Hello,

We make cable reels and control consoles and sell them to the firms that fit out drain inspection vans. They now ask us for the vehicle on the end of the cable as well: a four-wheeled camera crawler whose head rolls and tilts. We expect to take about 120 a year. Crews keep these for many years, so this is a premium product, and reliability counts for more than the last bit of cost.

The wheels you supply should suit pipes from DN200 to DN600. The hull must not rule out a smaller set of wheels for DN100, which we would order later. Crews change wheels at the roadside with one hand tool.

The crawler pulls 150 m of our cable, which drags with about 20 N, at 15 m/min or more. It should weigh no more than 5 kg and be no longer than 420 mm with the head in any position, so that it can be turned into the pipe at the foot of a manhole. It is lowered from above, with 120 N at the lifting point, and a stuck one is hauled back with 490 N at the tail.

The head must roll without end and tilt 90 degrees each way, both at 25 degrees per second or more. It needs its own lamps and an HD picture that is sharp from 30 mm outward.

Our cable brings 48 V DC, an RS-485 pair and a video pair, in a six-contact plug for an M16 x 1.5 bulkhead socket. You may draw 85 W at that socket.

It works in gritty sewage at 0 to 40 °C and must meet IP68, tested under 3 m of water. Crews ventilate and gas-test first, so we don't ask for explosion protection.

We understand that you mill, turn and work sheet in house, and have regular suppliers for castings, mouldings, rubber, gears, heat treatment, coatings and electronics.

Regards

---

**What the pipe and the cable demand**

A pull of 20 N on 130 mm wheels needs 20 × 0.065 = 1.3 N m, or 0.65 N m a side. 15 m/min is 37 rpm. At an estimated 4 kg the crawler weighs 39 N, so the tyres need a friction of 20/39 = 0.51. Grip, not motor power, is the tight point, and I don't chase low mass. A wheel must also bear the whole 40 N, even sideways.

DN100 sets the hull. The section over the axle bosses and the deck must lie in a circle well under 100 mm, which leaves about 68 mm of width over the sides.

**Two motors in a narrow hull**

A 22 mm, 20 W gearmotor is 87 mm long, so it can't lie across a 68 mm hull. Four of them in two pairs would fill all 174 mm of the bay and leave no room for gearing. I use one motor a side, both lengthwise, 0.2 mm apart. The sides run at different speeds to steer. Brushed motors are allowed, since no explosion protection is asked.

Each motor turns its rear axle through 50:1 and a 14:28 bevel pair. 8,000 rpm becomes 80 rpm at the wheel, or 33 m/min. The rating is 1 N m a side with 2.5 N m at peak, against the 0.65 needed. The bevel pinion has two bearings of its own, so the motor shaft gives it only torque.

**Taking the drive to the front wheels**

The front axle is 156 mm away. A toothed belt would need a tensioner in a pocket 6 mm deep. Seven spur gears of module 1 and 26 teeth span the distance exactly (6 × 26 mm) and, being odd in number, turn both wheels the same way. At peak a tooth carries 2.5/0.013 = 192 N, about 113 MPa at the root of a 5 mm face. Hardened 42CrMo4 bears that easily. The flanks govern, with about 820 MPa here and 1,030 MPa on the bevel pinion, so their hardness must be set before release.

The five idlers run on ball bearings on studs, whose outer tips are steadied by the side plate. The plate therefore goes over five studs at once, and their holes need position zones of 0.02 mm in the body and 0.03 mm in the plate.

**Keeping sewage out**

Each axle runs in a bearing in the body and a larger one in the side plate, behind two lip seals back to back. The axles are 420 stainless, because grit under a lip cuts a soft track and 316 can't be hardened by heat. The hub's skirt laps the bearing boss by 6 mm, with a gap of 0.4 mm at its narrowest.

Seals alone would let any leak run inward, so body and head form one space filled with dry gas at 0.5 bar. At 0 °C that falls to about 0.4 bar, still above the 0.29 bar of 3 m of water. The gas pushes on the lid with 0.05 MPa × 8,800 mm² = 440 N, or 55 N on each of eight M2.5 screws.

**Hull and wheels at 120 a year**

Body, lid, side plates and fork are milled from 6061 and anodised. Die-casting tools would not pay at this volume, and castings would still need all the bores and seal faces cut. Milling asks for pockets open from one side and inside corners that a cutter can reach.

The hubs are turned from 6061, and NBR tyres are moulded on to them, bonded and also keyed into a groove and eight blind holes. A hexagon carries the torque to each hub and one M6 bolt clamps it, so one hex key changes a wheel.

**Rolling the head without end**

The fork sits on a hollow spigot in two 17 mm bearings. A slip ring of six ways passes supply, data and video. A 12 mm gearmotor of 298:1 and a 17:63 spur pair turn it, rated at 0.4 N m.

Crews will knock the head, so the large gear is held only by friction. A 250 N wave spring at mean radii of about 10 and 11 mm, with an assumed friction of 0.15, slips at 0.8 N m.

**Tilting the camera and holding it there**

A 10 mm motor won't fit in an 11 mm arm with walls round it, so it lies in the fork's root. A plain spur drive could sag with the power off. A single-start worm of 4 degrees lead holds the camera still while friction stays above 0.07. Greased bronze has about 0.1, so creep under shaking is to be tested.

From the worm wheel, gears run along the left arm. The right arm carries wires and a board. The total is 36 × 1.4 × 24 × 1.5 = 1,814:1, which makes 30 degrees per second of 9,000 rpm. A camera of about 0.18 kg needs at most 0.18 × 9.81 × 0.023 = 0.04 N m, even with all its mass at the face, and the seals' drag on top. The drive is rated at 0.2 N m; the drag is to be measured. The worm wheel slips at 0.27 N m, which is 0.4 N m at the camera.

The camera's face stands 1 to 4 mm outside the arms at every tilt, which keeps them out of the picture. Its back clears the fork by 1.2 mm.

**Bought parts and wiring**

Motors, bevel gears, worm, bearings, seals, slip ring, socket and an autofocus camera module are bought. A converter makes 24 V from the cable's 48 V. Leads run from the tail socket to two boards under the lid, through the slip ring and the spigot to the fork board, and through the hollow trunnion that carries the camera to its module and six LEDs. A resistor on the roll bracket takes what the motors generate when the crawler is hauled back fast with the supply on.

**Building and mending it**

The head is built first, but for its right cover, and pushed into the nose, and its gear, clutch and nut go on from inside. The roll drive is lowered in from above, the slip ring's lead is plugged in at the open right arm, and that is closed. The motor pack follows from above. Axles, idlers and side plates follow from the sides, then boards, lid, lifting loop and wheels. For service, eight screws open the lid. With the boards off, the motor pack lifts out and goes back on dowels into the same mesh. The loop comes off by one screw and leaves the hull shut.

**Check against the brief**

- DN200: met. The crawler with its loop lies in a circle of 163 mm.
- DN600: it drives there, but there is no lift, so the head runs about 216 mm below the pipe's centre. Whether six LEDs light that pipe is to be tested. If they don't, it needs brighter lamps.
- DN100 later: the hull without its loop lies in a circle of 94 mm, but the rolling head passes the wall of a 100 mm bore by only about 1 mm. A pipe's tolerance can use that up, so the fork may have to be narrower. To be tested with those wheels. At 50 mm they would reach only 12.6 m/min. A question to the buyer: is that enough in DN100, against the 15 m/min asked, or should that set come with faster gearmotors?
- Wheel change with one tool: met, with a 4 mm key.
- Pull of 20 N: met by the motors, whose rated 1 N m a side leaves 0.35 N m for seals and gears. Grip is 27 N at a friction of 0.7, but slime may take it below 0.51. To be tested; ballast up to 5 kg would lower that need to 0.41.
- Speed: met, 33 m/min unloaded. Even if the 2.5 N m peak is the stall torque, the rated 1 N m leaves about 20 m/min.
- Mass: about 4 kg by estimate, to be weighed.
- Length: met, 361 mm looking ahead and 371 mm at the worst tilt, of 420 mm.
- Lifting, 120 N: met. Each of the loop's four M2 screws takes about 30 N, or 75 N with the load at the loop's end, and the hook and the M5 screw of its base about 67 N and 53 N, or at most 115 N and 101 N with the load at one end or the other. Even if the nearest two lid screws bore it all, that would be 60 N each on top of the gas. A soft 316 M2 yields at about 420 N, an M2.5 at 690 N.
- Hauling, 490 N: met, 24 MPa in the towing eye's M6 shank and about 80 MPa in its ring, where soft 316 yields at 205 MPa.
- Roll: endless, met. 25 degrees per second needs 4,600 rpm from the motor, to be tested.
- Tilt: ±90 degrees met; 30 degrees per second on paper, to be tested. The limits are the controller's, and about 4 degrees further the camera meets the fork.
- HD picture from 30 mm: the module gives 1080p and should focus to 20 mm. Both are to be tested, through the slip ring and 150 m of cable.
- Cable plug: met, with a six-pin M16 x 1.5 socket.
- Supply: 85 W with every drive at its peak, right at the limit, if the converter is 90% efficient. To be tested; if it takes more, the drives' current limit must come down.
- IP68 and 0 to 40 °C: to be tested under water and for heat.
- Years of service: not shown. The hours that brushes, slip ring and lip seals last must be had from their makers before release.
- Cost: not costed.

Other points stay open. There is no holding brake, and with the supply cut, free motors would let the crawler roll down a slope, and into someone at the foot of the manhole. So a relay on the control board shorts both drive motors whenever the supply is cut. Its coil is fed ahead of a diode, so that turning motors can't hold it in. The coil takes 0.2 W, and each drive's peak is set 0.01 A lower, which saves 2 × 0.01 × 24 = 0.5 W and should keep the whole within the 85 W. The relay slows the crawler but may not hold it, so its creep on a steep slope is to be tested, and so are the contacts, which close on turning motors. If it creeps, the motors need holding brakes. The front axle's bearings are only 11 mm apart, so 40 N sideways at the tread loads them with about 240 N, of the roughly 570 N that the smaller one bears at rest.

design.py (build123d, millimetres) builds the pieces and their assembly, and ends with product, the parts list, where each made piece names the folder of its shop programs. Its other words: bodies: what moves as one, the first standing still; joins: how the copies of a body hold; joints: a tree, each at 0 in the pose drawn; couples: gears, screws, belts and cables; rolls: how it runs on the floor; cables: drawn only; order: each copy with the way it comes from, and how far; show: about six seconds of the product at work; along: threaded on before the wire is fixed; yearly: how many are made in a year; spec: the ratings, loads, sizes and flows of such a product; drives: what moves each axis; tools: tool points with their payload; tolerances: datums, sizes and fits that matter, by piece. Part 1 of 4:

FILE: design.py
"""Four-wheel pipe inspection crawler with a roll and tilt camera head.

The nose points to -y and the left side is +x. The body's sizes count from the middle of the front axle,
the head's from the middle of the tilt axis.
"""
from functools import cache
from math import acos, atan, atan2, cos, degrees, hypot, pi, radians, sin, tan

from build123d import *


X, Y, Z = Vector(1, 0, 0), Vector(0, 1, 0), Vector(0, 0, 1)
BELOW, ABOVE = (Align.CENTER, Align.CENTER, Align.MAX), (Align.CENTER, Align.CENTER, Align.MIN)
SIDES = (1, -1)  # left, right
LEAD = 0.3  # lead-in of bores and shaft ends
BEARING_PRESS, PIN_PRESS = 0.01, 0.03  # interference in aluminium; the bearings are thin, and lie between shoulders
SLIDING, BONDED = 0.01, 0.02  # a bearing is pressed on its outer ring only; the inner one slides between shoulders, or takes retaining compound
SEAL_RAMP, O_RING_RAMP = (1.5, 25), (0.8, 20)  # length and angle of the lead-in on a shaft that enters lip seals, or O-rings
LIP_PRESS = 0.3  # of lips and wipers on what they wipe
END_PLAY = 0.15  # of every shaft that lies between two bearings
PITCH = {1.6: 0.35, 2: 0.4, 2.5: 0.45, 3: 0.5, 4: 0.7, 5: 0.8, 6: 1}
CLEAR = {1.6: 1.8, 2: 2.2, 2.5: 2.7, 3: 3.3, 5: 5.3, 6: 6.4}
CORD, GROOVE_W, GROOVE_DEPTH = 1.5, 2, 1.15  # static O-rings, squeezed 23%
SHAFT_GLAND = 2.5  # over the shaft, held to 0.03, for the greased O-rings of the head's slow joints: squeezed 17%
DOWEL, DOWEL_PRESSED, DOWEL_PLAY = (3, 8), 5, 0.02  # ISO 2338
SEAM = 0.3  # depth of the seams across lid and side plates

# Wheels
WHEEL_R, WHEELBASE, WHEEL_X = 65, 156, 41.5
AXLES = (0, WHEELBASE)
TYRE_RIM, TYRE_W, TYRE_CROWN_R = 8, 12, 35
LUGS, LUG_R = 16, 1.2
NOTCH_DEPTH, NOTCH_FLOOR, NOTCH_MOUTH = 4.5, 4.5, 13
FLUTE_DEPTH, FLUTE_FLOOR, FLUTE_FLARE = 2.6, (3.5, 6), 1.2
WHEEL_TURN = {1: 72, -1: 62}
HUB_INNER_D, HUB_OUTER_D, HUB_W = 106, 62, 11
HUB_RIM, HUB_WEB = 4, 6.5  # under the rubber
RIM_GROOVE, RUBBER_KEYS, RUBBER_KEY = (1.5, 2.5), (8, 42), (8, 1.5)  # the rubber fills a groove in the rim and a ring of blind holes (diameter, floor)
HUB_SKIRT, SKIRT_GAP = (34, 4.5), 0.4  # laps the side plate's boss by 6, and keeps grit off the seals
BOLT_AF, BOLT_H, BOLT_M, BOLT_KEY = 15, 7, 6, (4, 4)  # tightened to 6 N m by a hex key, with anti-seize: 6.7 kN, and 70 MPa on the hub's seat
BOLT_L, BOLT_THREAD = 22, 12  # cut from cold-drawn bar of class A4-70, which yields at 9 kN

# Body
BODY_HALF, BODY_FRONT, BODY_REAR, BODY_TOP = 31, -47.5, 181, 35
NOSE_TOP, NOSE_SLOPE = 39, (-45, -26)  # the deck sweeps up to the nose in a hollow curve
BODY_BOTTOM, NOSE_BOTTOM, RAMP_END, TAIL_BEVEL, TAIL_TOP = -23, -7, -20, 4, 31  # underside and tail
BAY_HALF, BAY_FRONT, BAY_REAR, BAY_FLOOR, BAY_R = 23, -16, 158, -16.5, 6.5
DECK = 18  # the level that the boards lie on
SHELF_HALF, SHELF_END = 18.5, 19  # thick walls at the front axle
PILLAR_HALF, PILLAR_FRONT = 5.8, 146.3  # holds the rear inner bearings
GEAR_BAY_X, GEAR_BAY_R, CROWN_ROOM_X = 25, 14.75, 14  # the gear bay's rear end goes on inward, and lets the crown wheel pass
PLATE_T, PLATE_BEVEL, PLATE_SEAM, NOSE_SCREW = 3, 0.8, (105, 1.2), (-40.5, 33)
BOSS_D, BOSS_H, BOSS_BEVEL, PLATE_SCREW_R = 29, 9, 2, 20
PLATE_SCREWS = [(WHEELBASE * k / 3, s * PLATE_SCREW_R) for k in range(4) for s in SIDES] + [(-PLATE_SCREW_R, 0), (WHEELBASE + PLATE_SCREW_R, 0), NOSE_SCREW]
SOCKET_Z, SOCKET_M, SOCKET_PITCH, SOCKET_GLAND, SOCKET_DEPTH = 19, 16, 1.5, 20, 12.5  # M16 x 1.5 cable socket
EYE_Z, EYE_M, EYE_DEPTH = -8, 6, 12  # towing eye
VALVE_AT, VALVE_M, VALVE_L, VALVE_GLAND, VALVE_WAY = (-19, 23), 6, 7, (8.6, 0.8), 26  # fill valve in the tail

# Lid and loop
LID_FRONT, LID_REAR, LID_T, LID_BEVEL, LID_NOSE, LID_UNDERCUT = -25, 167, 7, 4, 10, 1
LID_SCREW_X, LID_SCREW_YS, LID_SCREW_ENDS = 28.3, (2, 54, 132), (LID_FRONT + 3.6, LID_REAR - 3.6)
LID_SCREWS = [(s * LID_SCREW_X, y) for y in LID_SCREW_YS for s in SIDES] + [(0, y) for y in LID_SCREW_ENDS]
LID_SEAT, NOTCH_W, NOTCH_REACH = 4, 6, 9.5
LID_SEAL_OFFSET, LID_ROOM, LID_ROOM_HALF, LID_ROOM_YS = 1.9, 2.2, 20.5, (-14.5, 156.5)
LOOP_W, LOOP_H, LOOP_L, LOOP_WALL, LOOP_FLARE, LOOP_BEVEL, LOOP_Y = 26, 29, 30, 3.2, (0.8, 4), 0.5, 67
LOOP_SCREWS = [(s * (LOOP_W - LOOP_WALL) / 2, e * 10) for s in SIDES for e in SIDES]
BASE_HALF, BASE_YS, BASE_T, BASE_R, BASE_TAIL = 14.5, (51.5, 82.5), 2.5, 2.5, 6.5  # the plate under the loop, let into the lid
BASE_SCREW_Y, BASE_M, BASE_PLAY, BASE_PROUD = 88, 5, 0.1, 0.05
HOOK_HALVES, HOOK_L, HOOK_H, HOOK_PLAY, DOVETAIL = (11, 7), 1.7, 2, 0.35, (18, 10)  # its tongue, and the undercut (length, cutter) that it hooks into
LID_BOSS = 12, 6  # round the blind thread of its screw

# Wheel drive
GEAR_M, GEAR_Z, GEAR_W, GEAR_BOSS_D, GEAR_PLAY = 1, 26, 5, 12.5, 0.5
IDLERS = [GEAR_M * GEAR_Z * k for k in range(1, 6)]
IDLER_BEARING, STUD_COLLAR, STUD_END, STUD_PLAY, RUNNING = (6, 15, 5), 8, (4, 1.9), 0.05, 0.04  # 696; the steel gear takes 0.007 of its play, so it is of class C3
STUD_PAD = GEAR_PLAY - STUD_PLAY  # the inner ring lies between this pad of the body and the stud's collar
STUD_HOLE, STUD_TIP, STUD_ROOM = STUD_END[0] + 0.03, STUD_END[0] - 0.02, 0.15  # a side plate goes on over five studs at once, and seats on the body, clear of their collars
STUD_POSITION = 0.02, 0.03  # the zones that the studs' holes lie in: reamed in the body, milled in the side plates
INNER_BEARING, OUTER_BEARING = (8, 16, 5), (17, 26, 5)  # 688, 6803
AXLE_SEAL = 17, 23, 3  # two lip seals back to back, with grease between them: one faces the water, one the gas
TRACK_HRC, TRACK_CASE = 50, 0.8  # under all lip seals the shafts are hardened by induction, and ground without lead
INNER_SHOULDER, OUTER_SHOULDER, RING_RELIEF, BEARING_PASSAGE, AXLE_COLLAR, AXLE_PASSAGE = 14, 23.5, 0.3, 21, 19, 20
GEAR_HEX, GEAR_HEX_D, GEAR_HEX_R, GEAR_HEX_PLAY = 9, 10.1, 0.6, 0.08  # the hexagon that carries the gears: across flats, over its turned corners
SEAT_AF, SEAT_L, SEAT_R, SEAT_PLAY = 10, 4, 1, 0.05  # the hub's, which stands in a socket of the axle; the hub is clamped on the 100 mm2 of end face round it
SEAT_DEPTH, SEAT_PILOT = SEAT_L + 0.3, SEAT_L + 0.8
AXLE_END = 44  # the DN100 wheels, 50 mm dishes with a 3 mm web and a countersunk M6, come to 94 across, and enter that pipe with the loop off
LOCK_WASHER = 6.4, 10, 0.7
BEVEL_Z, BEVEL_FACE, CROWN_FRONT = (14, 28), 4, 15.8
PINION_HEEL, PINION_FLATS, PINION_PLAY = 15, 3, 0.06  # the pinion runs in two 688 bearings; the motor's shaft floats in its bore, and gives it only torque
MOTOR_D, MOTOR_L, MOTOR_X, MOTOR_FACE, MOTOR_PILOT, MOTOR_SHAFT, MOTOR_SCREW_R = 22, 87, 11.1, 124, 10, (4, 16), 8.5
CRADLE_Y, SADDLE_Y, MOUNT_PLAY = (104, 129), (37, 46), 0.05
MOTOR_SINK = (4.8, 2.6)
BLOCK_TOP, BLOCK_SINK, BLOCK_SCREW_Z = 15, 4, 5
BLOCK_SCREWS, BLOCK_DOWELS = ([(s * 18.5, e * 11.5) for s in SIDES] for e in SIDES)  # (x, z): the pinion block on the cradle
FOOT_HALF, FOOT_H, FOOT_L = 7.5, 4.5, 5.1
FLOOR_DOWELS, BLOCK_SCREW_Y, FOOT_SCREW_X = [(s * 9, 135) for s in SIDES], 135, 4  # the motors lift out through the lid, and go back into the same mesh
RAIL_W, RAIL_H = 7, 3  # the boards lie on two rails, with room for their pins beside them

# Roll joint
HEAD_Z, FORK_GAP = 15, 0.5
ROLL_BEARING, ROLL_SEAL, ROLL_SHOULDER = (17, 26, 5), (20, 26, 4), 23.5  # 6803, lip seal
ROLL_BEARING_YS = (-40, -24)
CAP_W, CAP_H, CAP_R, CAP_T, CAP_SEAL_D, CAP_SINK = 50, 37, 5, 5.5, 31.4, (6, 3.2)
CAP_SCREWS = [(s * 20, e * 12) for s in SIDES for e in SIDES]
SPIGOT_FLANGE_D, SPIGOT_FLANGE_T, SPIGOT_BORE, SPIGOT_SEAL_D, SPIGOT_END = 44, 3, 8.4, 20, -3  # the plug of the slip ring's lead, 7.5 across its corners, passes the bore
SPIGOT_SCREWS = [(s * 6, e * 16.4) for s in SIDES for e in SIDES]
FINE_M, ROLL_Z, ROLL_GEAR_Y, ROLL_GEAR_W, ROLL_MOTOR_ANGLE = 0.5, (17, 63), -13.5, 4, 135
CLUTCH_D = 22
ROLL_WAVE, ROLL_WAVE_GAP = (17.2, 27, 0.5, 3, 1.6), 1.2  # bore, outside, thickness, waves, free height; 600 N/mm, so 250 N and 0.8 N m as fitted
ROLL_NUT_AF, ROLL_NUT_H, ROLL_NUT_M, ROLL_NUT_PITCH, HOME_R = 24, 5.5, 16, 1, 10.9
ROLL_PINION_W, ROLL_PINION_COLLAR = 4.5, 7
PINION_BEARING, PINION_LIP, LOBE_R, LOBE_Y = (6, 10, 3), (8.8, 0.6), 6, -9  # two MR106 carry the roll pinion, in a lobe of the bracket
ROLL_MOTOR_D, ROLL_MOTOR_L, ROLL_MOTOR_PILOT, ROLL_MOTOR_SHAFT, ROLL_MOTOR_FACE, SHAFT_FLAT = 12, 33, 4, (3, 13), 1, 0.5
BRACKET_Y, BRACKET_LOBE, BRACKET_LEDGE, BRACKET_CHEEK, BRACKET_R = (-2, 17), 7.6, 24, -3.5, 3.3
GEARHEAD_SCREW_Y = 4.5  # bears on the gearhead's steel flange
BRACKET_SCREWS, BRACKET_FOOT = [(14.5, 3), (14.5, 12)], 8.5  # reached from above, with only the lid off
ROTOR_SLEEVE, SLEEVE_BULGE, SLEEVE_END = (5, 9, 12), (5.8, 9.6), -2.5  # stretched over the slip ring's stub; turns the rotor, takes up its run-out and guides its lead
SPIGOT_MOUTH, SPIGOT_HEX = (10.6, 3.5, 20), (8.5, 13)  # a funnel (diameter, depth, angle) leads the sleeve, at any turn, into a hexagon that grips it; the dry gas passes in the corners
RING_D, RING_STUB, RING_FLANGE, RING_SCREW_R, HALL_D = 12.4, (6, 4), (24, 13, 2.4), 9, 4
DUMP_AT, DUMP_CASE, DUMP_HOLE, DUMP_LEGS = (-6.5, -12), (10.4, 16.3, 3.2), 3.2, (5.08, 3)  # the brake chopper's TO-220 resistor, cooled by the bracket and the body

# Fork
FORK_ROOT, FORK_HALF, FORK_R, NOSE_Y, ARM_X, BLOCK_Y = 69, 30, 22, 3, 19, 26
CROWN_TOP, CROWN_R = 27, 50
COVER_T, COVER_BEVEL, COVER_SCREW_R, COVER_SCREW_PITCH = 3, 0.8, 18.5, 28
COVER_SCREWS = [(NOSE_Y + k * COVER_SCREW_PITCH, s * COVER_SCREW_R) for k in range(3) for s in SIDES] + [(NOSE_Y - COVER_SCREW_R, 0)]
PANEL_HALF, PANEL_NOSE, PANEL_DEPTH, PANEL_R = 8, (-4, 6), 0.25, 1.6  # the sunk panel along each cover
POCKET_R, POCKET_END, POCKET_X, POCKET_CORNER, COVER_SEAL_OFFSET = 13.5, 63.8, 25.5, 5, 1.8
WINDOW_Y, WEB_X, RECESS_X, RECESS_Y, WIRE_WAY = 28, 15, 24.2, 7.5, 14
TRUNNION_BEARING, TRUNNION_SHOULDER, TRUNNION_PASSAGE = (8, 12, 2.5), 10.7, 8.3  # open MR128
TRUNNION_GLAND, TRUNNION_GLAND_X = (8 + SHAFT_GLAND, GROOVE_W), 19.9  # a groove with both its walls in the arm
WIPER, WIPER_PLAY = (7.8, 12), 0.3  # V-ring V-8A, fitted 3 wide in the cheek; it wipes the arm, and keeps grit from the O-ring

# Tilt drive
TILT_Z, TILT_LINE, TILT_GEAR_X = (36, 29, 29, 24), 7, (25.7, 29.6)
BACKLASH, AIM_BACKLASH = 0.06, 0.025  # of the module, on each gear; the smaller between worm and camera, where it leaves 0.8 degrees of play
TILT_IDLER_BEARING, TILT_IDLER_LIP, TILT_PIN_COLLAR, TILT_PIN_HOLE = (3, 7, 3), (6, 0.6), 4.3, 4.5  # 683; the brass gear takes 0.006 of its play, so it is of class MC4
TILT_BEARING, TILT_SHOULDER, TILT_BOSS_D = (4, 9, 4), 7.8, 6.5  # 684
DISC_SPRING, DISCS, DISC_STACK = (4.2, 10, 0.5, 0.75), 7, 4.1  # bore, outside, thickness, free height; in series, 260 N as fitted, 1.15 from free and 0.6 from flat
CLUTCH_WASHER, CLUTCH_RELIEF, CLUTCH_FLAT, CLUTCH_PLAY = (10, 1.21), 7, 0.5, 0.1  # keyed to the shaft, so that slipping can't turn the springs or the nut
CLUTCH_THREAD, TILT_KEY = (6.5, 1.2), (2.5, 2.4)  # the thread each way from the nut's face; a hex key in the gear's end holds the shaft while the nut is set
WORM_D, WORM_L, WORM_HUB, WORM_Z, WORM_X, WORM_GAP, WORM_WHEEL_W = 7, 10, (4.8, 1), 24, 6.5, 9.52, 4
WORM_BEARING, WORM_SHOULDER, WORM_SHAFT_L, WORM_PRESS = (3, 9, 4), 7.5, 26, 0.01  # an MR93 at each end of the worm takes its thrust
WORM_PLUG, WORM_PLUG_KEY = (10, 1, 4), 4  # thread, pitch, length; screwed in until the worm has no end play
INPUT_Z, INPUT_W, INPUT_HUBS, INPUT_PRESS, TILT_MOTOR_ANGLE = (20, 28), 3, ((7, 6.5), (6, 4)), 0.02, 196  # the motor lies beside the worm, and turns it by a spur pair
TILT_MOTOR_D, TILT_MOTOR_L, TILT_MOTOR_FACE, TILT_MOTOR_PILOT, TILT_MOTOR_SHAFT, TILT_MOTOR_FLAT, TILT_MOTOR_SCREW_R = 10, 22, 53.2, 3, (2, 10), 0.3, 3.75
TILT_BRACKET_T, TILT_BRACKET_FRONT, TILT_BRACKET_Z, TILT_BRACKET_XS, TILT_BRACKET_R, FACE_WALL = 3, 29, (-12, 2, 11.5), (-10.8, 0.3), 2.5, 2
TILT_BRACKET_SCREWS, TILT_DOWELS = [(34.5, 8), (52, 8.3)], [(43.7, -8.5), (52, 3.9)]
TRUNNION_BOSS_D, WAIST_D, WAIST_XS, WAIST_RAMP, LEAD_NOTCH = 9.5, 7.2, (-11, 2), 1.2, (-9, -1)  # one shaft runs through both arms and the camera
LOCK_X, LOCK_DIMPLE, LOCK_NOTCH = 11.5, 2.6, (5, 13.4)  # a cone-point screw inside the camera locks the two
WIRE_M, WIRE_PITCH, WIRE_THREAD, WIRE_BORE, WIRE_HEX, WIRE_MOUTH = 6, 0.75, 4.5, 3.5, 3, 6
LEAD_BUSH = 2.4, 3.2, 6  # pushed into the cap's hexagon once it is tight; keeps the lead from chafing
WIRE_HEAD, RING_MAGNET, SENSOR_R = 0.8, (8, 18, 2), 11  # the side-shaft angle sensor stands in 45 to 135 mT

# Camera
CAMERA_W, CAMERA_H, CAMERA_R, FACE_Y, FACE_T, FACE_BEVEL = 32, 49, 3.5, -23, 6, 1.3
CAMERA_BACK, CAMERA_HEEL, CAMERA_BACK_H = 18, 4, 34  # swings inside the fork
FACE_CORD, FACE_GROOVE, FACE_SEAL_INSET = 1, (1.35, 0.75), 1.35  # an O-ring in the faceplate's back, squeezed 25%
SCREW_CORD, SCREW_GLAND = 0.5, (3.2, 0.4)  # and one under the head of each of its screws
LENS_D, LENS_RECESS, LENS_DEPTH, LENS_WINDOW = 14, 22, 1.5, (16, 2)
LED_WINDOW, LED_WELL, GLUE_PLAY = (6, 2), 5.2, 0.1
LEDS = [(k * 10, s * 18.5) for s in SIDES for k in (-1, 0, 1)]
FACE_SCREWS, FACE_SINK = [(s * 12.4, e * 11.5) for s in SIDES for e in SIDES], (4.2, 2.2)
MODULE_SCREW_R, MODULE_BOARD, LENS_GAP = 12.5, (17, 21, 3), 0.7
ROOM_W, ROOM_H, LAMP_ROOM, LAMP_ROOM_R, ROOM_YS, ROOM_X, ROOM_R = 21, 22, (27.2, 14.6, 22.4), 2.5, (-10, 8), 9, 3.5
CAMERA_GLAND, CAMERA_GLAND_X = (9.5, 1.3), 13.9  # a groove with both its walls in the housing
CHEEK_T, CHEEK_H, CHEEK_BACK, CHEEK_BEVEL, CHEEK_SCREW_R = 2.28, 42, 17, (7, 4.5), 15.5

# Boards. A socket is (ways, x, y, turn) on its board.
BOARD_T, BOARD_R = 1.6, 1.5
CONTROL_SIZE, CONTROL_Y = (42, 74), 75
CONTROL_HOLES = [(s * 14, y - CONTROL_Y) for y in (42, 108.5) for s in SIDES]
CONTROL_SOCKETS = {"J1": (8, 0, 32, 0), "J2": (6, 11, -26, 0), "J3": (6, -11, -26, 0), "J4": (6, -11, -18.5, 0), "J5": (7, 12, -18.5, 0), "J6": (3, 0, -33, 0),
                   "J7": (2, 0, -26, 0)}
RELAY, RELAY_AT = (15, 7.5, 10), (0, 0)  # shorts both drive motors when the supply is cut; stands clear of the boss under the lid
POWER_SIZE, POWER_Y = (42, 43), 135
POWER_HOLES, POWER_POST = [(s * 14, -18) for s in SIDES], (0, 16)
POWER_SOCKETS = {"J1": (8, 17, -3.5, 270), "J2": (8, 0, -12.5, 0)}
FORK_BOARD_SIZE, FORK_BOARD_Y = (42, 24), 29
FORK_BOARD_HOLES = [(-8, s * 8.5) for s in SIDES]
FORK_SOCKETS = {"J1": (6, 17.3, -5.5, 90), "J2": (2, 17.3, 2.8, 90), "J3": (7, 0, 0, 270)}
LAMP_PLAY, LAMP_HOLE = 0.3, 14.2
LAMP_SOCKETS = {"J1": (2, -7, 18.6, 0)}
PLUGS = {"PH": (2, 3.9, 4.5, 8), "ZH": (1.5, 3, 3.5, 5.6), "SH": (1, 3, 6.2, 2.95)}  # JST: pitch, end, depth, height when mated


def at(point, z=Z, x=None):
    """The place whose z axis points along z."""
    return Plane(origin=point, z_dir=z, x_dir=x).location


def polar(radius, angle):
    return radius * cos(radians(angle)), radius * sin(radians(angle))


def meshed(phase, count, other, line):
    """The angle of a gear of `other` teeth that lies toward `line` from one of `count` teeth standing at `phase`."""
    return line + 180 + 180 / other - (phase - line) * count / other


# Sizes that follow from those above
TILT_Y = BODY_FRONT - FORK_GAP - FORK_ROOT
CAP_SEAT = BODY_FRONT + CAP_T
ROLL_SEAT = ROLL_BEARING_YS[1] + ROLL_BEARING[2]
ROLL_NUT_Y = ROLL_GEAR_Y + ROLL_GEAR_W + ROLL_WAVE_GAP
SPIGOT_Y = BODY_FRONT - FORK_GAP - SPIGOT_FLANGE_T
SPIGOT_L = SPIGOT_END - SPIGOT_Y
ROLL_MOTOR = polar(FINE_M * sum(ROLL_Z) / 2, ROLL_MOTOR_ANGLE)  # x, z from the roll axis
TILT_GEARS = [polar(FINE_M * sum(a + b for a, b in zip(TILT_Z[:k], TILT_Z[1:])) / 2, TILT_LINE) for k in range(4)]  # y, z
WORM_AXIS_Z = TILT_GEARS[3][1] - WORM_GAP
WORM_HELIX = degrees(atan(FINE_M / WORM_D))
WORM_MODULE = FINE_M / cos(radians(WORM_HELIX))
WORM_START = TILT_GEARS[3][0] - WORM_L / 2
WORM_YS = WORM_START - WORM_HUB[1], WORM_START + WORM_L + WORM_HUB[1]
WORM_FRONT = WORM_YS[0] - WORM_BEARING[2]
INPUT_Y = WORM_FRONT + WORM_SHAFT_L - INPUT_HUBS[1][1]
TILT_MOTOR = [a + b for a, b in zip((WORM_X, WORM_AXIS_Z), polar(FINE_M * sum(INPUT_Z) / 2, TILT_MOTOR_ANGLE))]  # x, z
TILT_BRACKET_REAR = TILT_MOTOR_FACE + FACE_WALL
PINION_SEAT = LOBE_Y + PINION_LIP[1]
ROLL_PINION_Y = ROLL_GEAR_Y - (ROLL_PINION_W - ROLL_GEAR_W) / 2
WORM_WHEEL_X = WORM_X - WORM_WHEEL_W / 2
TILT_SEAT = POCKET_X - 2 * TILT_BEARING[2]
HOUSING_Y = FACE_Y + FACE_T
BLOCK_REAR = WHEELBASE - PINION_HEEL
FOOT_SCREWS = [(0, BLOCK_REAR + FOOT_L / 2), *[(s * FOOT_SCREW_X, SADDLE_Y[0] - FOOT_L / 2) for s in SIDES]]
FLOOR_SCREWS = [*BRACKET_SCREWS, *FOOT_SCREWS, (0, BLOCK_SCREW_Y)]
BASE_FLOOR = LID_T + BASE_PROUD - BASE_T
HUB_RECESS = BOSS_D + 2 * SKIRT_GAP, AXLE_END - WHEEL_X
CLUTCH_X = WORM_WHEEL_X - CLUTCH_WASHER[1]
CLUTCH_NUT_X = CLUTCH_X - DISC_STACK
CHEEK_HOLE = WIPER[1] + 2 * WIPER_PLAY


# Turned pieces, as (diameter, end) along the axis from a start

AXLE_TRACK, SPIGOT_TRACK = (AXLE_SEAL[0], AXLE_END - BODY_HALF), (ROLL_SEAL[0], ROLL_BEARING_YS[0] - SPIGOT_Y)


def axle_rounds(driven):
    start = (PILLAR_HALF if driven else GEAR_BAY_X) - INNER_BEARING[2] - BODY_HALF
    hexagon_from = (CROWN_FRONT if driven else GEAR_BAY_X) + 2 * END_PLAY - BODY_HALF
    return start, [(INNER_BEARING[0], hexagon_from), (GEAR_HEX_D, -GEAR_PLAY), (AXLE_COLLAR, 0), AXLE_TRACK]


def tip(module, count):
    return module * (count + 2)


AXLE_GEAR = END_PLAY, [(GEAR_BOSS_D, GEAR_PLAY), (tip(GEAR_M, GEAR_Z), GEAR_PLAY + GEAR_W)]
IDLER = 0, [(tip(GEAR_M, GEAR_Z), GEAR_W)]
STUD_L = BODY_HALF - GEAR_BAY_X - STUD_ROOM
IDLER_STUD = -STUD_END[1], [(STUD_END[0], STUD_PAD), (IDLER_BEARING[0] - SLIDING, GEAR_PLAY + IDLER_BEARING[2] + STUD_PLAY), (STUD_COLLAR, STUD_L), (STUD_TIP, STUD_L + STUD_END[1])]
AXLE_SPACER = 0, [(11, CROWN_FRONT - PILLAR_HALF)]
ROLL_SPACER_L = ROLL_BEARING_YS[1] - ROLL_BEARING_YS[0] - ROLL_BEARING[2]
INNER_SPACER, INNER_SPACER_BORE = (0, [(20, ROLL_SPACER_L)]), ROLL_BEARING[0] + 0.1
OUTER_SPACER, OUTER_SPACER_BORE = (0, [(ROLL_BEARING[1] - 0.1, ROLL_SPACER_L)]), ROLL_SHOULDER
CLUTCH_RING = 0, [(CLUTCH_D, ROLL_GEAR_Y - ROLL_SEAT)]
ROLL_GEAR, ROLL_GEAR_BORE = (0, [(tip(FINE_M, ROLL_Z[1]), ROLL_GEAR_W)]), ROLL_BEARING[0] + RUNNING
ROLL_PINION = ROLL_PINION_Y, [(tip(FINE_M, ROLL_Z[0]), ROLL_PINION_Y + ROLL_PINION_W), (ROLL_PINION_COLLAR, PINION_SEAT), (PINION_BEARING[0] - BONDED, PINION_SEAT + 2 * PINION_BEARING[2])]
SPIGOT = 0, [(SPIGOT_FLANGE_D - 0.05, SPIGOT_FLANGE_T), SPIGOT_TRACK, (ROLL_BEARING[0], ROLL_NUT_Y - 0.2 - SPIGOT_Y),
             (ROLL_NUT_M - 1.4, ROLL_NUT_Y + 1.3 - SPIGOT_Y), (ROLL_NUT_M, SPIGOT_L)]
FUNNEL = [(SPIGOT_MOUTH[0] / 2 + LEAD, SPIGOT_L), (SPIGOT_MOUTH[0] / 2, SPIGOT_L - LEAD), (SPIGOT_MOUTH[0] / 2, SPIGOT_L - SPIGOT_MOUTH[1]),
          (SPIGOT_BORE / 2, SPIGOT_L - SPIGOT_MOUTH[1] - (SPIGOT_MOUTH[0] - SPIGOT_BORE) / 2 / tan(radians(SPIGOT_MOUTH[2])))]
TRUNNION_END = POCKET_X + END_PLAY
DRIVE_TRUNNION = -TRUNNION_END, [(TRUNNION_BEARING[0], POCKET_X), (TRUNNION_BOSS_D, POCKET_X + 0.5), (tip(FINE_M, TILT_Z[0]), TILT_GEAR_X[1])]
WAIST = [(TRUNNION_BEARING[0] / 2, WAIST_XS[0]), (WAIST_D / 2, WAIST_XS[0] + WAIST_RAMP), (WAIST_D / 2, WAIST_XS[1] - WAIST_RAMP), (TRUNNION_BEARING[0] / 2, WAIST_XS[1])]
WIRE_END = POCKET_X + WIRE_HEAD + RING_MAGNET[2]
TRUNNION_CAP = TRUNNION_END - WIRE_THREAD, [(WIRE_M, TRUNNION_END - 1.2), (WIRE_M - 1.1, TRUNNION_END), (TRUNNION_BOSS_D, POCKET_X + WIRE_HEAD), (RING_MAGNET[0] - GLUE_PLAY, WIRE_END)]
TILT_IDLER = TILT_GEAR_X[0], [(tip(FINE_M, TILT_Z[1]), TILT_GEAR_X[1])]
TILT_IDLER_SEAT = TILT_GEAR_X[0] + TILT_IDLER_LIP[1]
TILT_IDLER_HOLLOW = TILT_GEAR_X[0], [(TILT_IDLER_LIP[0], TILT_IDLER_SEAT), (TILT_IDLER_BEARING[1] - BEARING_PRESS, TILT_GEAR_X[1])]
TILT_PIN = POCKET_X - TILT_PIN_HOLE + 0.7, [(TILT_IDLER_BEARING[0], POCKET_X), (TILT_PIN_COLLAR, TILT_IDLER_SEAT), (TILT_IDLER_BEARING[0] - BONDED, TILT_GEAR_X[1])]
TILT_PINION, INPUT_GEAR = ((0, [(tip(FINE_M, count), INPUT_W), hub]) for count, hub in zip(INPUT_Z, INPUT_HUBS))
SET_SCREW_AT = (INPUT_W + INPUT_HUBS[0][1]) / 2
TILT_SHAFT = CLUTCH_NUT_X - CLUTCH_THREAD[0], [(TILT_BEARING[0], POCKET_X), (TILT_BOSS_D, POCKET_X + 0.5), (tip(FINE_M, TILT_Z[3]), TILT_GEAR_X[1])]
TILT_THREAD_END, TILT_FLAT_END = CLUTCH_NUT_X + CLUTCH_THREAD[1], WORM_WHEEL_X + 0.5
WORM_WHEEL = 0, [(WORM_MODULE * WORM_Z + 2 * FINE_M, WORM_WHEEL_W), (TILT_BOSS_D, TILT_SEAT - WORM_WHEEL_X)]
HUB_OUTLINE = [(HUB_INNER_D / 2, 0), (HUB_INNER_D / 2, HUB_RIM), (HUB_OUTER_D / 2, HUB_WEB), (HUB_OUTER_D / 2, HUB_W)]
SKIRT_OUTLINE = [(HUB_SKIRT[0] / 2 - LEAD, -HUB_SKIRT[1]), (HUB_SKIRT[0] / 2, LEAD - HUB_SKIRT[1]), (HUB_SKIRT[0] / 2, 0)]
RUBBER_KEY_SPOTS = [polar(RUBBER_KEYS[1], 360 * k / RUBBER_KEYS[0]) for k in range(RUBBER_KEYS[0])]


def stepped(start, rounds, inside=False, lead=LEAD):
    """The (radius, z) corners of a row of diameters, with a lead-in on every edge that stands out."""
    way, points = -1 if inside else 1, []
    for k, (d, end) in enumerate(rounds):
        begin = rounds[k - 1][1] if k else start
        before, after = (way * (d - rounds[n][0]) / 2 if 0 <= n < len(rounds) else 1 for n in (k - 1, k + 1))
        first, last = (min(lead, step / 3, (end - begin) / 4) for step in (before, after))
        points += [(d / 2 - way * first, begin), (d / 2, begin + first)] if before > 0 else [(d / 2, begin)]
        points += [(d / 2, end - last), (d / 2 - way * last, end)] if after > 0 else [(d / 2, end)]
    return points


def ramp(d, end, size=SEAL_RAMP):
    """The two corners of a seal's lead-in on a round that ends there, away from the origin."""
    length, angle = size
    return [(d / 2, end - (length if end > 0 else -length)), (d / 2 - length * tan(radians(angle)), end)]


def ramp_room(d, end, size=SEAL_RAMP):
    """What that lead-in takes away."""
    return spun(*ramp(d, end, size), (d / 2, end))


def through(outside, d):
    """A plain bore through the whole of a turned piece."""
    return outside[0], [(d, outside[1][-1][1])]


def half_section(points):
    with BuildSketch(Plane.XZ) as section:
        Polygon(*points, align=None)
    return section.sketch


def turned(outside, hollow=None):
    """The half section of a turned piece."""
    inner = stepped(*hollow, inside=True) if hollow else [(0, outside[0]), (0, outside[1][-1][1])]
    return half_section(stepped(*outside) + inner[::-1])


def spun(*points):
    with BuildPart() as solid:
        revolve(half_section(points), Axis.Z)
    return solid.part


# Holes, each as the room that it takes below z = 0

def point_of(d):
    return d / 2 * tan(radians(20))


@cache
def seat(d, depth, lead=LEAD):
    """A flat-bottomed bore with a lead-in."""
    return spun((0, 0), (d / 2 + lead, 0), (d / 2, -lead), (d / 2, -depth), (0, -depth))


def housing_bore(bearing):
    return bearing[1] - BEARING_PRESS


def bearing_seat(bearing, count=1):
    return seat(housing_bore(bearing), count * bearing[2])


@cache
def drilled(d, depth):
    return spun((0, 0), (d / 2, 0), (d / 2, -depth), (0, -depth - point_of(d)))


def tap_drill(d, depth, pitch=None):
    """Diameter and depth of the hole under a blind thread."""
    pitch = pitch or PITCH[d]
    return d - pitch, depth + 1.6 * pitch


@cache
def tapped(d, depth, pitch=None):
    core, deep = tap_drill(d, depth, pitch)
    return spun((0, 0), (d / 2, 0), (d / 2, -depth), (core / 2, -depth), (core / 2, -deep), (0, -deep - point_of(core)))


@cache
def countersunk(d, depth):
    """For an ISO 10642 head."""
    head, hole = 1.12 * d + 0.05, CLEAR[d] / 2
    return spun((0, 0), (head, 0), (hole, hole - head), (hole, -depth), (0, -depth))


THREAD = dict(plate=5.8, lid=4.8, block=4.8, post=5.2, pillar=7.2, floor=4.2, cap=6.6, spigot=5.9, cover=5.8, loop=4.4, base=6.8, axle=14.4, valve=8.5,
              face=5, module=3.1, dump=5.6, cheek=4.5, ring=4.3, board=3.1, trunnion=5.7)  # depths
FLOOR_DOWEL_DEPTH = 4


# Outlines

def flank(module, count, backlash):
    """(radius, half angle of a tooth) from root to tip, 20 degree involute."""
    pitch = module * count / 2
    base, root = pitch * cos(radians(20)), pitch - 1.25 * module
    involute = lambda r: degrees(tan(acos(base / r)) - acos(base / r))
    half = lambda r: degrees((pi * module / 2 - backlash) / 2 / pitch) + involute(pitch) - involute(max(r, base))
    return [(r, half(r)) for r in (root, max(base, root + 0.25 * module), pitch, pitch + module)]


@cache
def teeth(module, count, backlash=BACKLASH):
    """A spur gear's outline, with a tooth on +x."""
    side = flank(module, count, backlash * module)
    up, down = ([polar(r, s * a) for r, a in side] for s in (-1, 1))
    with BuildLine() as tooth:
        Line(*up[:2])
        ThreePointArc(*up[1:])
        RadiusArc(up[3], down[3], -side[3][0])
        ThreePointArc(*down[:0:-1])
        Polyline(down[1], down[0], polar(side[0][0], 360 / count - side[0][1]))
    with BuildSketch() as gear:
        add(Face(Wire([edge.rotate(Axis.Z, 360 * k / count) for k in range(count) for edge in tooth.edges()])))
    return gear.sketch


def rounded_box(u0, u1, v0, v1, radius=0):
    with BuildSketch() as box:
        with Locations(((u0 + u1) / 2, (v0 + v1) / 2)):
            RectangleRounded(u1 - u0, v1 - v0, radius) if radius else Rectangle(u1 - u0, v1 - v0)
    return box.sketch


def groove(line, width=GROOVE_W):
    """The O-ring groove round the edge of an outline."""
    with BuildSketch() as band:
        offset(line, width / 2)
        offset(line, -width / 2, mode=Mode.SUBTRACT)
    return band.sketch


def round_groove(d):
    return spun((d / 2 - GROOVE_W / 2, 0), (d / 2 + GROOVE_W / 2, 0), (d / 2 + GROOVE_W / 2, -GROOVE_DEPTH), (d / 2 - GROOVE_W / 2, -GROOVE_DEPTH))


def body_outline():
    """Seen from the side: (y, z)."""
    with BuildSketch() as side:
        with BuildLine():
            crest, foot = (NOSE_SLOPE[0], NOSE_TOP), (NOSE_SLOPE[1], BODY_TOP)
            Polyline(crest, (BODY_FRONT, NOSE_TOP), (BODY_FRONT, NOSE_BOTTOM), (RAMP_END, BODY_BOTTOM), (BODY_REAR - TAIL_BEVEL, BODY_BOTTOM),
                     (BODY_REAR, BODY_BOTTOM + TAIL_BEVEL), (BODY_REAR, TAIL_TOP), (LID_REAR + 1, BODY_TOP), foot)
            TangentArc(foot, crest, tangent=(-1, 0))
        make_face()
    return side.sketch


def bay_levels():
    """The bay seen from above, as (floor, outline) from the top down."""
    narrow = rounded_box(-SHELF_HALF, SHELF_HALF, BAY_FRONT, SHELF_END + 3 * BAY_R, BAY_R)
    with BuildSketch() as lower:
        add([narrow, rounded_box(-BAY_HALF, BAY_HALF, SHELF_END, PILLAR_FRONT, BAY_R)])
        for x in (-BAY_HALF, PILLAR_HALF):
            add(rounded_box(x, x + BAY_HALF - PILLAR_HALF, PILLAR_FRONT - 3 * BAY_R, BAY_REAR, BAY_R))
    return [(DECK, rounded_box(-BAY_HALF, BAY_HALF, BAY_FRONT, BAY_REAR, BAY_R)), (BAY_FLOOR, lower.sketch)]


def lid_seal_line():
    out = LID_SEAL_OFFSET
    return rounded_box(-BAY_HALF - out, BAY_HALF + out, BAY_FRONT - out, BAY_REAR + out, BAY_R + out)


def gear_bay(out=0):
    with BuildSketch() as bay:
        with Locations((WHEELBASE / 2, 0)):
            SlotCenterToCenter(WHEELBASE, 2 * (GEAR_BAY_R + out))
    return bay.sketch


def nosed(radius, end, corner=0):
    """An arm's shape seen from the side: round at the nose, square at the root."""
    with BuildSketch() as side:
        with Locations((NOSE_Y, 0)):
            Circle(radius)
        add(rounded_box(NOSE_Y, end, -radius, radius))
        if corner:
            fillet(side.vertices().group_by(Axis.X)[-1], corner)
    return side.sketch


def arm_pocket(out=0):
    return nosed(POCKET_R + out, POCKET_END + out, POCKET_CORNER + out)


def fork_window(front):
    return rounded_box(front, POCKET_END, -POCKET_R, POCKET_R, POCKET_CORNER)


def board_recess():
    return rounded_box(RECESS_Y, POCKET_END, -POCKET_R + 1, POCKET_R - 1, LAMP_ROOM_R) & arm_pocket()


def crown_outline():
    """The block between the arms, seen from ahead: (x, z)."""
    with BuildSketch() as block:
        Rectangle(2 * ARM_X, 2 * CROWN_TOP)
        for s in SIDES:
            with Locations((0, s * (CROWN_TOP - CROWN_R))):
                Circle(CROWN_R, mode=Mode.INTERSECT)
    return block.sketch


def lamp_room(play=0):
    """Two bars for the LEDs, joined round the lens: (x, z)."""
    wide, low, high = LAMP_ROOM
    with BuildSketch() as room:
        Rectangle(ROOM_W - 2 * play, 2 * high - 4 * LAMP_ROOM_R)
        with Locations(*[(0, s * (low + high) / 2) for s in SIDES]):
            RectangleRounded(wide - 2 * play, high - low - 2 * play, LAMP_ROOM_R - play)
        if play:
            fillet([v for v in room.vertices() if abs(abs(v.X) - ROOM_W / 2 + play) < 0.01 and abs(v.Y) < low + 1], 0.6)
    return room.sketch


def camera_rooms():
    """(floor, outline) from the front backward. A notch in the first takes the key of the shaft's locking screw."""
    wide, end = LOCK_NOTCH
    with BuildSketch() as front:
        add(lamp_room())
        SlotCenterPoint((ROOM_X - wide / 2, 0), (end - wide / 2, 0), wide)
    return list(zip(ROOM_YS, (front.sketch, rounded_box(-ROOM_W / 2, ROOM_X, -ROOM_H / 2, ROOM_H / 2, ROOM_R))))


def face_outline(inset=0):
    return rounded_box(inset - CAMERA_W / 2, CAMERA_W / 2 - inset, inset - CAMERA_H / 2, CAMERA_H / 2 - inset, CAMERA_R - inset)


def camera_side():
    with BuildSketch() as side:
        half = [(HOUSING_Y, CAMERA_H / 2), (CAMERA_HEEL, CAMERA_H / 2), (CAMERA_BACK, CAMERA_BACK_H / 2)]
        Polygon(*[(y, -z) for y, z in half], *half[::-1], align=None)
    return side.sketch


def cover_panel():
    """Bevelled at the nose, and open at the root."""
    nose, half = PANEL_NOSE
    with BuildSketch() as panel:
        side = [(nose, half), (0, PANEL_HALF), (FORK_ROOT + PANEL_HALF, PANEL_HALF)]
        Polygon(*[(y, -z) for y, z in side], *side[::-1], align=None)
        fillet(panel.vertices(), PANEL_R)
    return panel.sketch


def cheek_outline():
    with BuildSketch() as side:
        half = [(HOUSING_Y, CHEEK_H / 2), (CHEEK_BACK - CHEEK_BEVEL[0], CHEEK_H / 2), (CHEEK_BACK, CHEEK_H / 2 - CHEEK_BEVEL[1])]
        Polygon(*[(y, -z) for y, z in half], *half[::-1], align=None)
        fillet(side.vertices(), 0.5)
    return side.sketch


def loop_outline():
    out, up = LOOP_FLARE
    with BuildSketch() as strap:
        with Locations((0, LOOP_H - LOOP_W / 2)):
            Circle(LOOP_W / 2)
        half = [(LOOP_W / 2 + out, 0), (LOOP_W / 2, up), (LOOP_W / 2, LOOP_H - LOOP_W / 2)]
        Polygon(*half, *[(-x, z) for x, z in half[::-1]], align=None)
        SlotOverall(2 * (LOOP_H - LOOP_WALL), LOOP_W - 2 * LOOP_WALL, rotation=90, mode=Mode.SUBTRACT)
    return strap.sketch


def lid_notches():
    """A slot from the lid's edge in to each screw."""
    with BuildSketch() as notches:
        for x, y in LID_SCREWS:
            edge = (x / abs(x) * BODY_HALF, y) if x else (0, LID_FRONT if y < 0 else LID_REAR)
            with Locations(edge):
                SlotOverall(2 * NOTCH_REACH, NOTCH_W, rotation=0 if x else 90)
    return notches.sketch


def lid_room():
    with BuildSketch() as room:
        add(rounded_box(-LID_ROOM_HALF, LID_ROOM_HALF, *LID_ROOM_YS, POCKET_CORNER))
        with Locations((0, BASE_SCREW_Y)):
            Circle(LID_BOSS[0] / 2, mode=Mode.SUBTRACT)
    return room.sketch


def base_outline(play=0):
    """The loop's footprint, with a tail for the screw."""
    front, rear = BASE_YS
    with BuildSketch() as base:
        add(rounded_box(-BASE_HALF, BASE_HALF, front, rear))
        SlotCenterPoint((0, rear), (0, BASE_SCREW_Y), 2 * BASE_TAIL)
        fillet([v for v in base.vertices() if v.Y < rear + 1], BASE_R)
        if play:
            offset(amount=play)
    return base.sketch


def hooked_base_outline():
    (wide, narrow), front = HOOK_HALVES, BASE_YS[0]
    with BuildSketch() as base:
        add(base_outline())
        Polygon((-wide, front), (-narrow, front - HOOK_L), (narrow, front - HOOK_L), (wide, front), align=None)
    return base.sketch


def foot_outline():
    """Seen from ahead: (x, z)."""
    return rounded_box(-FOOT_HALF, FOOT_HALF, BAY_FLOOR, BAY_FLOOR + FOOT_H)


def motor_slot():
    with BuildSketch() as slot:
        SlotCenterToCenter(2 * MOTOR_X, MOTOR_D + 2 * MOUNT_PLAY)
    return slot.sketch


def mount_outline(top=DECK):
    return rounded_box(MOUNT_PLAY - BAY_HALF, BAY_HALF - MOUNT_PLAY, BAY_FLOOR, top, 1)


def roll_bracket_outline():
    """Seen from ahead, about the axles' level: (x, z)."""
    half, (x, z) = SHELF_HALF - MOUNT_PLAY, ROLL_MOTOR
    top = HEAD_Z + z + BRACKET_LOBE
    with BuildSketch() as front:
        Polygon((-half, BAY_FLOOR), (half, BAY_FLOOR), (half, BRACKET_LEDGE), (BRACKET_CHEEK, BRACKET_LEDGE), (BRACKET_CHEEK, top), (x - BRACKET_LOBE, top),
                (x - BRACKET_LOBE, HEAD_Z + z - 3), (-half, DECK + 1.5), align=None)
        fillet(front.vertices().sort_by_distance((x - BRACKET_LOBE, top))[0], BRACKET_LOBE)
        fillet(front.vertices().sort_by_distance((BRACKET_CHEEK, BRACKET_LEDGE))[0], BRACKET_R)
    return front.sketch


def flatted(d, *flats):
    """A round with a flat at that distance toward +x, and a second one toward -x."""
    with BuildSketch() as section:
        Circle(d / 2)
        add(rounded_box(-(flats[1:] or [d])[0], flats[0], -d, d), mode=Mode.INTERSECT)
    return section.sketch


def hexagon(across, corner=0):
    with BuildSketch() as flats:
        RegularPolygon(across / 2, 6, major_radius=False)
        if corner:
            fillet(flats.vertices(), corner)
    return flats.sketch


def nut_blank(across, height):
    """Turned to just inside the corners, with the usual 30 degree chamfers."""
    corner, face = across * 0.57, across * 0.48
    drop = (corner - face) * tan(radians(30))
    return [(face, 0), (corner, drop), (corner, height - drop), (face, height)]


def side_plane(x):
    """(y, z) at that x."""
    return Plane.YZ.offset(x)


def front_plane(y, z=0):
    """(x, z) at that y; its normal points to the nose."""
    return Plane.XZ.offset(-y).shift_origin((0, y, z))


def slab(plane, outline, thickness):
    """An outline on that plane, drawn out along the plane's normal."""
    with BuildPart() as solid:
        extrude(plane * outline, thickness, dir=plane.z_dir)
    return solid.part


def room_round(outline, low, high):
    """What is cut away round an outline, between two heights."""
    with BuildPart() as room:
        with BuildSketch(Plane.XY.offset(low)):
            Circle(outline.bounding_box().diagonal)
            add(outline, mode=Mode.SUBTRACT)
        extrude(amount=high - low)
    return room.part

# Body

def make_body():
    with BuildPart() as body:
        add(slab(side_plane(-BODY_HALF), body_outline(), 2 * BODY_HALF))
        for floor, outline in bay_levels():
            add(slab(Plane.XY.offset(floor), outline, BODY_TOP - floor), mode=Mode.SUBTRACT)
        add(slab(Plane.XY.offset(BODY_TOP), groove(lid_seal_line()), -GROOVE_DEPTH), mode=Mode.SUBTRACT)
        with Locations(*[(x, y, BODY_TOP) for x, y in LID_SCREWS]):
            add(tapped(2.5, THREAD["lid"]), mode=Mode.SUBTRACT)
        with Locations((POWER_POST[0], POWER_Y + POWER_POST[1], DECK)):
            add(tapped(3, THREAD["pillar"]), mode=Mode.SUBTRACT)
        with Locations(*[(x, y, BAY_FLOOR) for x, y in FLOOR_SCREWS]):
            add(tapped(2.5, THREAD["floor"]), mode=Mode.SUBTRACT)
        with Locations(*[(x, y, BAY_FLOOR) for x, y in FLOOR_DOWELS]):
            add(drilled(DOWEL[0] + DOWEL_PLAY, FLOOR_DOWEL_DEPTH), mode=Mode.SUBTRACT)
        # Each side: gear bay, seal, bearing seats, idler studs and screws
        for s in SIDES:
            on = lambda x, spots: Locations(*[at((s * x, y, z), s * X) for y, z in spots])
            add(slab(side_plane(s * BODY_HALF), gear_bay(), s * (GEAR_BAY_X - BODY_HALF)), mode=Mode.SUBTRACT)
            add(slab(side_plane(s * BODY_HALF), groove(gear_bay(COVER_SEAL_OFFSET)), -s * GROOVE_DEPTH), mode=Mode.SUBTRACT)
            with on(BODY_HALF, PLATE_SCREWS):
                add(tapped(2.5, THREAD["plate"]), mode=Mode.SUBTRACT)
            for x, y in zip((GEAR_BAY_X, PILLAR_HALF), AXLES):
                with on(x, [(y, 0)]):
                    add(bearing_seat(INNER_BEARING), mode=Mode.SUBTRACT)
                    Hole(INNER_SHOULDER / 2, GEAR_BAY_X - SHELF_HALF + 1)
            with on(GEAR_BAY_X, [(WHEELBASE, 0)]):
                CounterBoreHole(BEARING_PASSAGE / 2, GEAR_BAY_R, GEAR_BAY_X - CROWN_ROOM_X, GEAR_BAY_X - PILLAR_HALF)
            with on(GEAR_BAY_X + STUD_PAD, [(y, 0) for y in IDLERS]):
                Cylinder(STUD_COLLAR / 2, STUD_PAD, align=BELOW)
                add(seat(STUD_END[0] - PIN_PRESS, GEAR_BAY_X - SHELF_HALF, 0.2), mode=Mode.SUBTRACT)
        # Nose: the cap's recess and the roll bearings' bore
        add(slab(front_plane(CAP_SEAT, HEAD_Z), cap_outline(0.1), CAP_T), mode=Mode.SUBTRACT)
        with Locations(at((0, CAP_SEAT, HEAD_Z), -Y)):
            add([seat(housing_bore(ROLL_BEARING), ROLL_SEAT - CAP_SEAT), round_groove(CAP_SEAL_D)], mode=Mode.SUBTRACT)
            Hole(ROLL_SHOULDER / 2, BAY_FRONT - CAP_SEAT + 1)
        with Locations(*[at((x, CAP_SEAT, HEAD_Z + z), -Y) for x, z in CAP_SCREWS]):
            add(tapped(3, THREAD["cap"]), mode=Mode.SUBTRACT)
        # Tail: cable socket, towing eye and fill valve
        with Locations(at((0, BODY_REAR, SOCKET_Z), Y)):
            CounterBoreHole(SOCKET_M / 2, SOCKET_GLAND / 2, GROOVE_DEPTH, SOCKET_DEPTH)
            add(drilled(SOCKET_M - SOCKET_PITCH, BODY_REAR - BAY_REAR), mode=Mode.SUBTRACT)
        with Locations(at((0, BODY_REAR, EYE_Z), Y)):
            add(tapped(EYE_M, EYE_DEPTH), mode=Mode.SUBTRACT)
        with Locations(at((VALVE_AT[0], BODY_REAR, VALVE_AT[1]), Y)):
            CounterBoreHole(VALVE_M / 2, VALVE_GLAND[0] / 2, VALVE_GLAND[1], THREAD["valve"])
            add(drilled(VALVE_M - PITCH[VALVE_M], VALVE_WAY), mode=Mode.SUBTRACT)
    return body.part


PIN_DEPTH = 2.2  # of the idler studs in a side plate
PLATE_SEAM_AT = PLATE_SEAM[0], BODY_TOP + PLATE_SEAM[1] / 2 - SEAM
DOVETAIL_Y = BASE_YS[0] - HOOK_H - HOOK_PLAY + DOVETAIL[1] / 2


def make_side_plate(s):
    with BuildPart() as plate:
        add(slab(side_plane(0), body_outline(), s * PLATE_T))
        chamfer(plate.faces().sort_by(Axis.X)[-1 if s > 0 else 0].edges(), PLATE_BEVEL)
        on = lambda x, way, spots: Locations(*[at((s * x, y, z), way * s * X) for y, z in spots])
        axles = [(y, 0) for y in AXLES]
        with on(PLATE_T, 1, axles):
            Cylinder(BOSS_D / 2, BOSS_H, align=ABOVE)
        chamfer(plate.edges().group_by(Axis.X)[-1 if s > 0 else 0], BOSS_BEVEL)
        with on(0, -1, axles):
            add(bearing_seat(OUTER_BEARING), mode=Mode.SUBTRACT)
            CounterBoreHole(AXLE_PASSAGE / 2, OUTER_SHOULDER / 2, OUTER_BEARING[2] + RING_RELIEF)
        with on(PLATE_T + BOSS_H, 1, axles):
            add(seat(AXLE_SEAL[1], 2 * AXLE_SEAL[2]), mode=Mode.SUBTRACT)
        with on(0, -1, [(y, 0) for y in IDLERS]):
            add(seat(STUD_HOLE, PIN_DEPTH, 0.2), mode=Mode.SUBTRACT)
        with on(0, -1, PLATE_SCREWS):
            Hole(CLEAR[2.5] / 2)
        with on(0, -1, [PLATE_SEAM_AT]):
            Hole(PLATE_SEAM[1] / 2)
    return plate.part


def make_left_side_plate():
    return make_side_plate(1)


def make_right_side_plate():
    with BuildPart() as plate:
        mirror(make_side_plate(1), Plane.YZ)
    return plate.part


def make_lid():
    edge = LID_T - LID_BEVEL
    with BuildPart() as lid:
        with BuildSketch(side_plane(-BODY_HALF)):
            Polygon((LID_FRONT + LID_UNDERCUT, 0), (LID_REAR, 0), (LID_REAR, edge), (LID_REAR - LID_NOSE, LID_T), (LID_FRONT + LID_NOSE, LID_T), (LID_FRONT, edge), (LID_FRONT, LID_UNDERCUT), align=None)
        extrude(amount=2 * BODY_HALF)
        with BuildSketch(front_plane(LID_REAR)):
            Polygon((-BODY_HALF, 0), (BODY_HALF, 0), (BODY_HALF, edge), (BODY_HALF - LID_BEVEL, LID_T), (LID_BEVEL - BODY_HALF, LID_T), (-BODY_HALF, edge), align=None)
        extrude(amount=LID_REAR - LID_FRONT, mode=Mode.INTERSECT)
        add(slab(Plane.XY.offset(LID_SEAT), lid_notches(), LID_T), mode=Mode.SUBTRACT)
        extrude(lid_room(), LID_ROOM, mode=Mode.SUBTRACT)
        with Locations(*LID_SCREWS):
            Hole(CLEAR[2.5] / 2)
        with BuildSketch(side_plane(-BODY_HALF)):
            Polygon((BASE_YS[1], LID_T - SEAM), (BASE_YS[1] + SEAM, LID_T), (BASE_YS[1] - SEAM, LID_T), align=None)
        extrude(amount=2 * BODY_HALF, mode=Mode.SUBTRACT)
        # The loop's seat: a recess with an undercut in front, and a blind thread behind
        add(slab(Plane.XY.offset(BASE_FLOOR), base_outline(BASE_PLAY), BASE_T), mode=Mode.SUBTRACT)
        with BuildSketch(Plane.XY.offset(BASE_FLOOR)):
            with Locations((0, DOVETAIL_Y)):
                SlotCenterToCenter(*DOVETAIL)
        extrude(amount=BASE_T, taper=45, mode=Mode.SUBTRACT)
        with Locations((0, BASE_SCREW_Y, 0)):
            Cylinder(LID_BOSS[0] / 2, LID_BOSS[1], align=BELOW)
        with Locations((0, BASE_SCREW_Y, BASE_FLOOR)):
            add(tapped(BASE_M, THREAD["base"]), mode=Mode.SUBTRACT)
    return lid.part


def make_loop_base():
    """Comes off with the loop, by one screw, and leaves the hull shut."""
    toe = BASE_YS[0] - HOOK_H
    with BuildPart() as base:
        extrude(hooked_base_outline(), BASE_T, dir=Z)
        with BuildSketch(side_plane(-BASE_HALF)):
            Polygon((toe, 0), (toe + BASE_T, BASE_T), (toe, BASE_T), align=None)
        extrude(amount=2 * BASE_HALF, mode=Mode.SUBTRACT)
        with Locations((0, BASE_SCREW_Y)):
            Hole(CLEAR[BASE_M] / 2)
        with Locations(*[at((x, LOOP_Y + y, 0), -Z) for x, y in LOOP_SCREWS]):
            add(countersunk(2, BASE_T), mode=Mode.SUBTRACT)
    return base.part


def make_loop():
    with BuildPart() as loop:
        add(slab(front_plane(LOOP_L / 2), loop_outline(), LOOP_L))
        chamfer(loop.faces().filter_by(Axis.Y).edges(), LOOP_BEVEL)
        with Locations(*[at((x, y, 0), -Z) for x, y in LOOP_SCREWS]):
            add(tapped(2, THREAD["loop"]), mode=Mode.SUBTRACT)
    return loop.part


# Wheels and their drive

def make_hub():
    """What the rubber covers is blasted and primed before moulding"""
    (wide, deep), rim = RIM_GROOVE, HUB_INNER_D / 2
    with BuildPart() as hub:
        revolve(half_section([(0, -HUB_SKIRT[1]), *SKIRT_OUTLINE, *HUB_OUTLINE, (0, HUB_W)]), Axis.Z)
        with Locations((0, 0, (HUB_RIM - wide) / 2)):
            add(make_ring(2 * (rim - deep), 2 * (rim + deep), wide), mode=Mode.SUBTRACT)
        with Locations(*[(x, y, RUBBER_KEY[1]) for x, y in RUBBER_KEY_SPOTS]):
            Cylinder(RUBBER_KEY[0] / 2, HUB_W, align=ABOVE, mode=Mode.SUBTRACT)
        with Locations((0, 0, HUB_RECESS[1])):
            Cylinder(HUB_RECESS[0] / 2, HUB_RECESS[1] + HUB_SKIRT[1], align=BELOW, mode=Mode.SUBTRACT)
        add(slab(Plane.XY.offset(HUB_RECESS[1]), hexagon(SEAT_AF, SEAT_R), -SEAT_L))
        chamfer(hub.edges(Select.LAST).group_by(Axis.Z)[0], LEAD)
        Hole(CLEAR[BOLT_M] / 2)
    return hub.part


def flute():
    """A groove down the tyre's cone: deep at the rim, running out at the crown."""
    ends = ((TYRE_CROWN_R - 1, TYRE_W + 0.05), (WHEEL_R + 1, TYRE_RIM - FLUTE_DEPTH))
    with BuildPart() as cut:
        for (r, z), floor in zip(ends, FLUTE_FLOOR):
            with BuildSketch(side_plane(r)):
                wide = floor / 2 + FLUTE_FLARE * 3
                Polygon((-floor / 2, z), (floor / 2, z), (wide, z + 3), (-wide, z + 3), align=None)
        loft(ruled=True)
    return cut.part


def make_tyre():
    with BuildSketch() as lugs:
        Circle(WHEEL_R)
        with PolarLocations(0, LUGS, 180 / LUGS):
            floor, flare = WHEEL_R - NOTCH_DEPTH, (NOTCH_MOUTH - NOTCH_FLOOR) / 2
            Polygon((floor, -NOTCH_FLOOR / 2), (floor + 2 * NOTCH_DEPTH, -NOTCH_FLOOR / 2 - 2 * flare), (floor + 2 * NOTCH_DEPTH, NOTCH_FLOOR / 2 + 2 * flare), (floor, NOTCH_FLOOR / 2),
                    align=None, mode=Mode.SUBTRACT)
        fillet([v for v in lugs.vertices() if abs(v.Y) > 0.01], LUG_R)
    with BuildPart() as tyre:
        slope = (TYRE_W - TYRE_RIM) / (WHEEL_R - TYRE_CROWN_R)
        revolve(half_section([(WHEEL_R + 1, 0), (WHEEL_R + 1, TYRE_RIM - slope), (TYRE_CROWN_R, TYRE_W), (HUB_OUTER_D / 2 + TYRE_W - HUB_W, TYRE_W), (HUB_OUTER_D / 2, HUB_W), (HUB_OUTER_D / 2, 0)]), Axis.Z)
        extrude(lugs.sketch, TYRE_W, mode=Mode.INTERSECT)
        with PolarLocations(0, LUGS, 180 / LUGS):
            add(flute(), mode=Mode.SUBTRACT)
        add(make_hub(), mode=Mode.SUBTRACT)
    return tyre.part
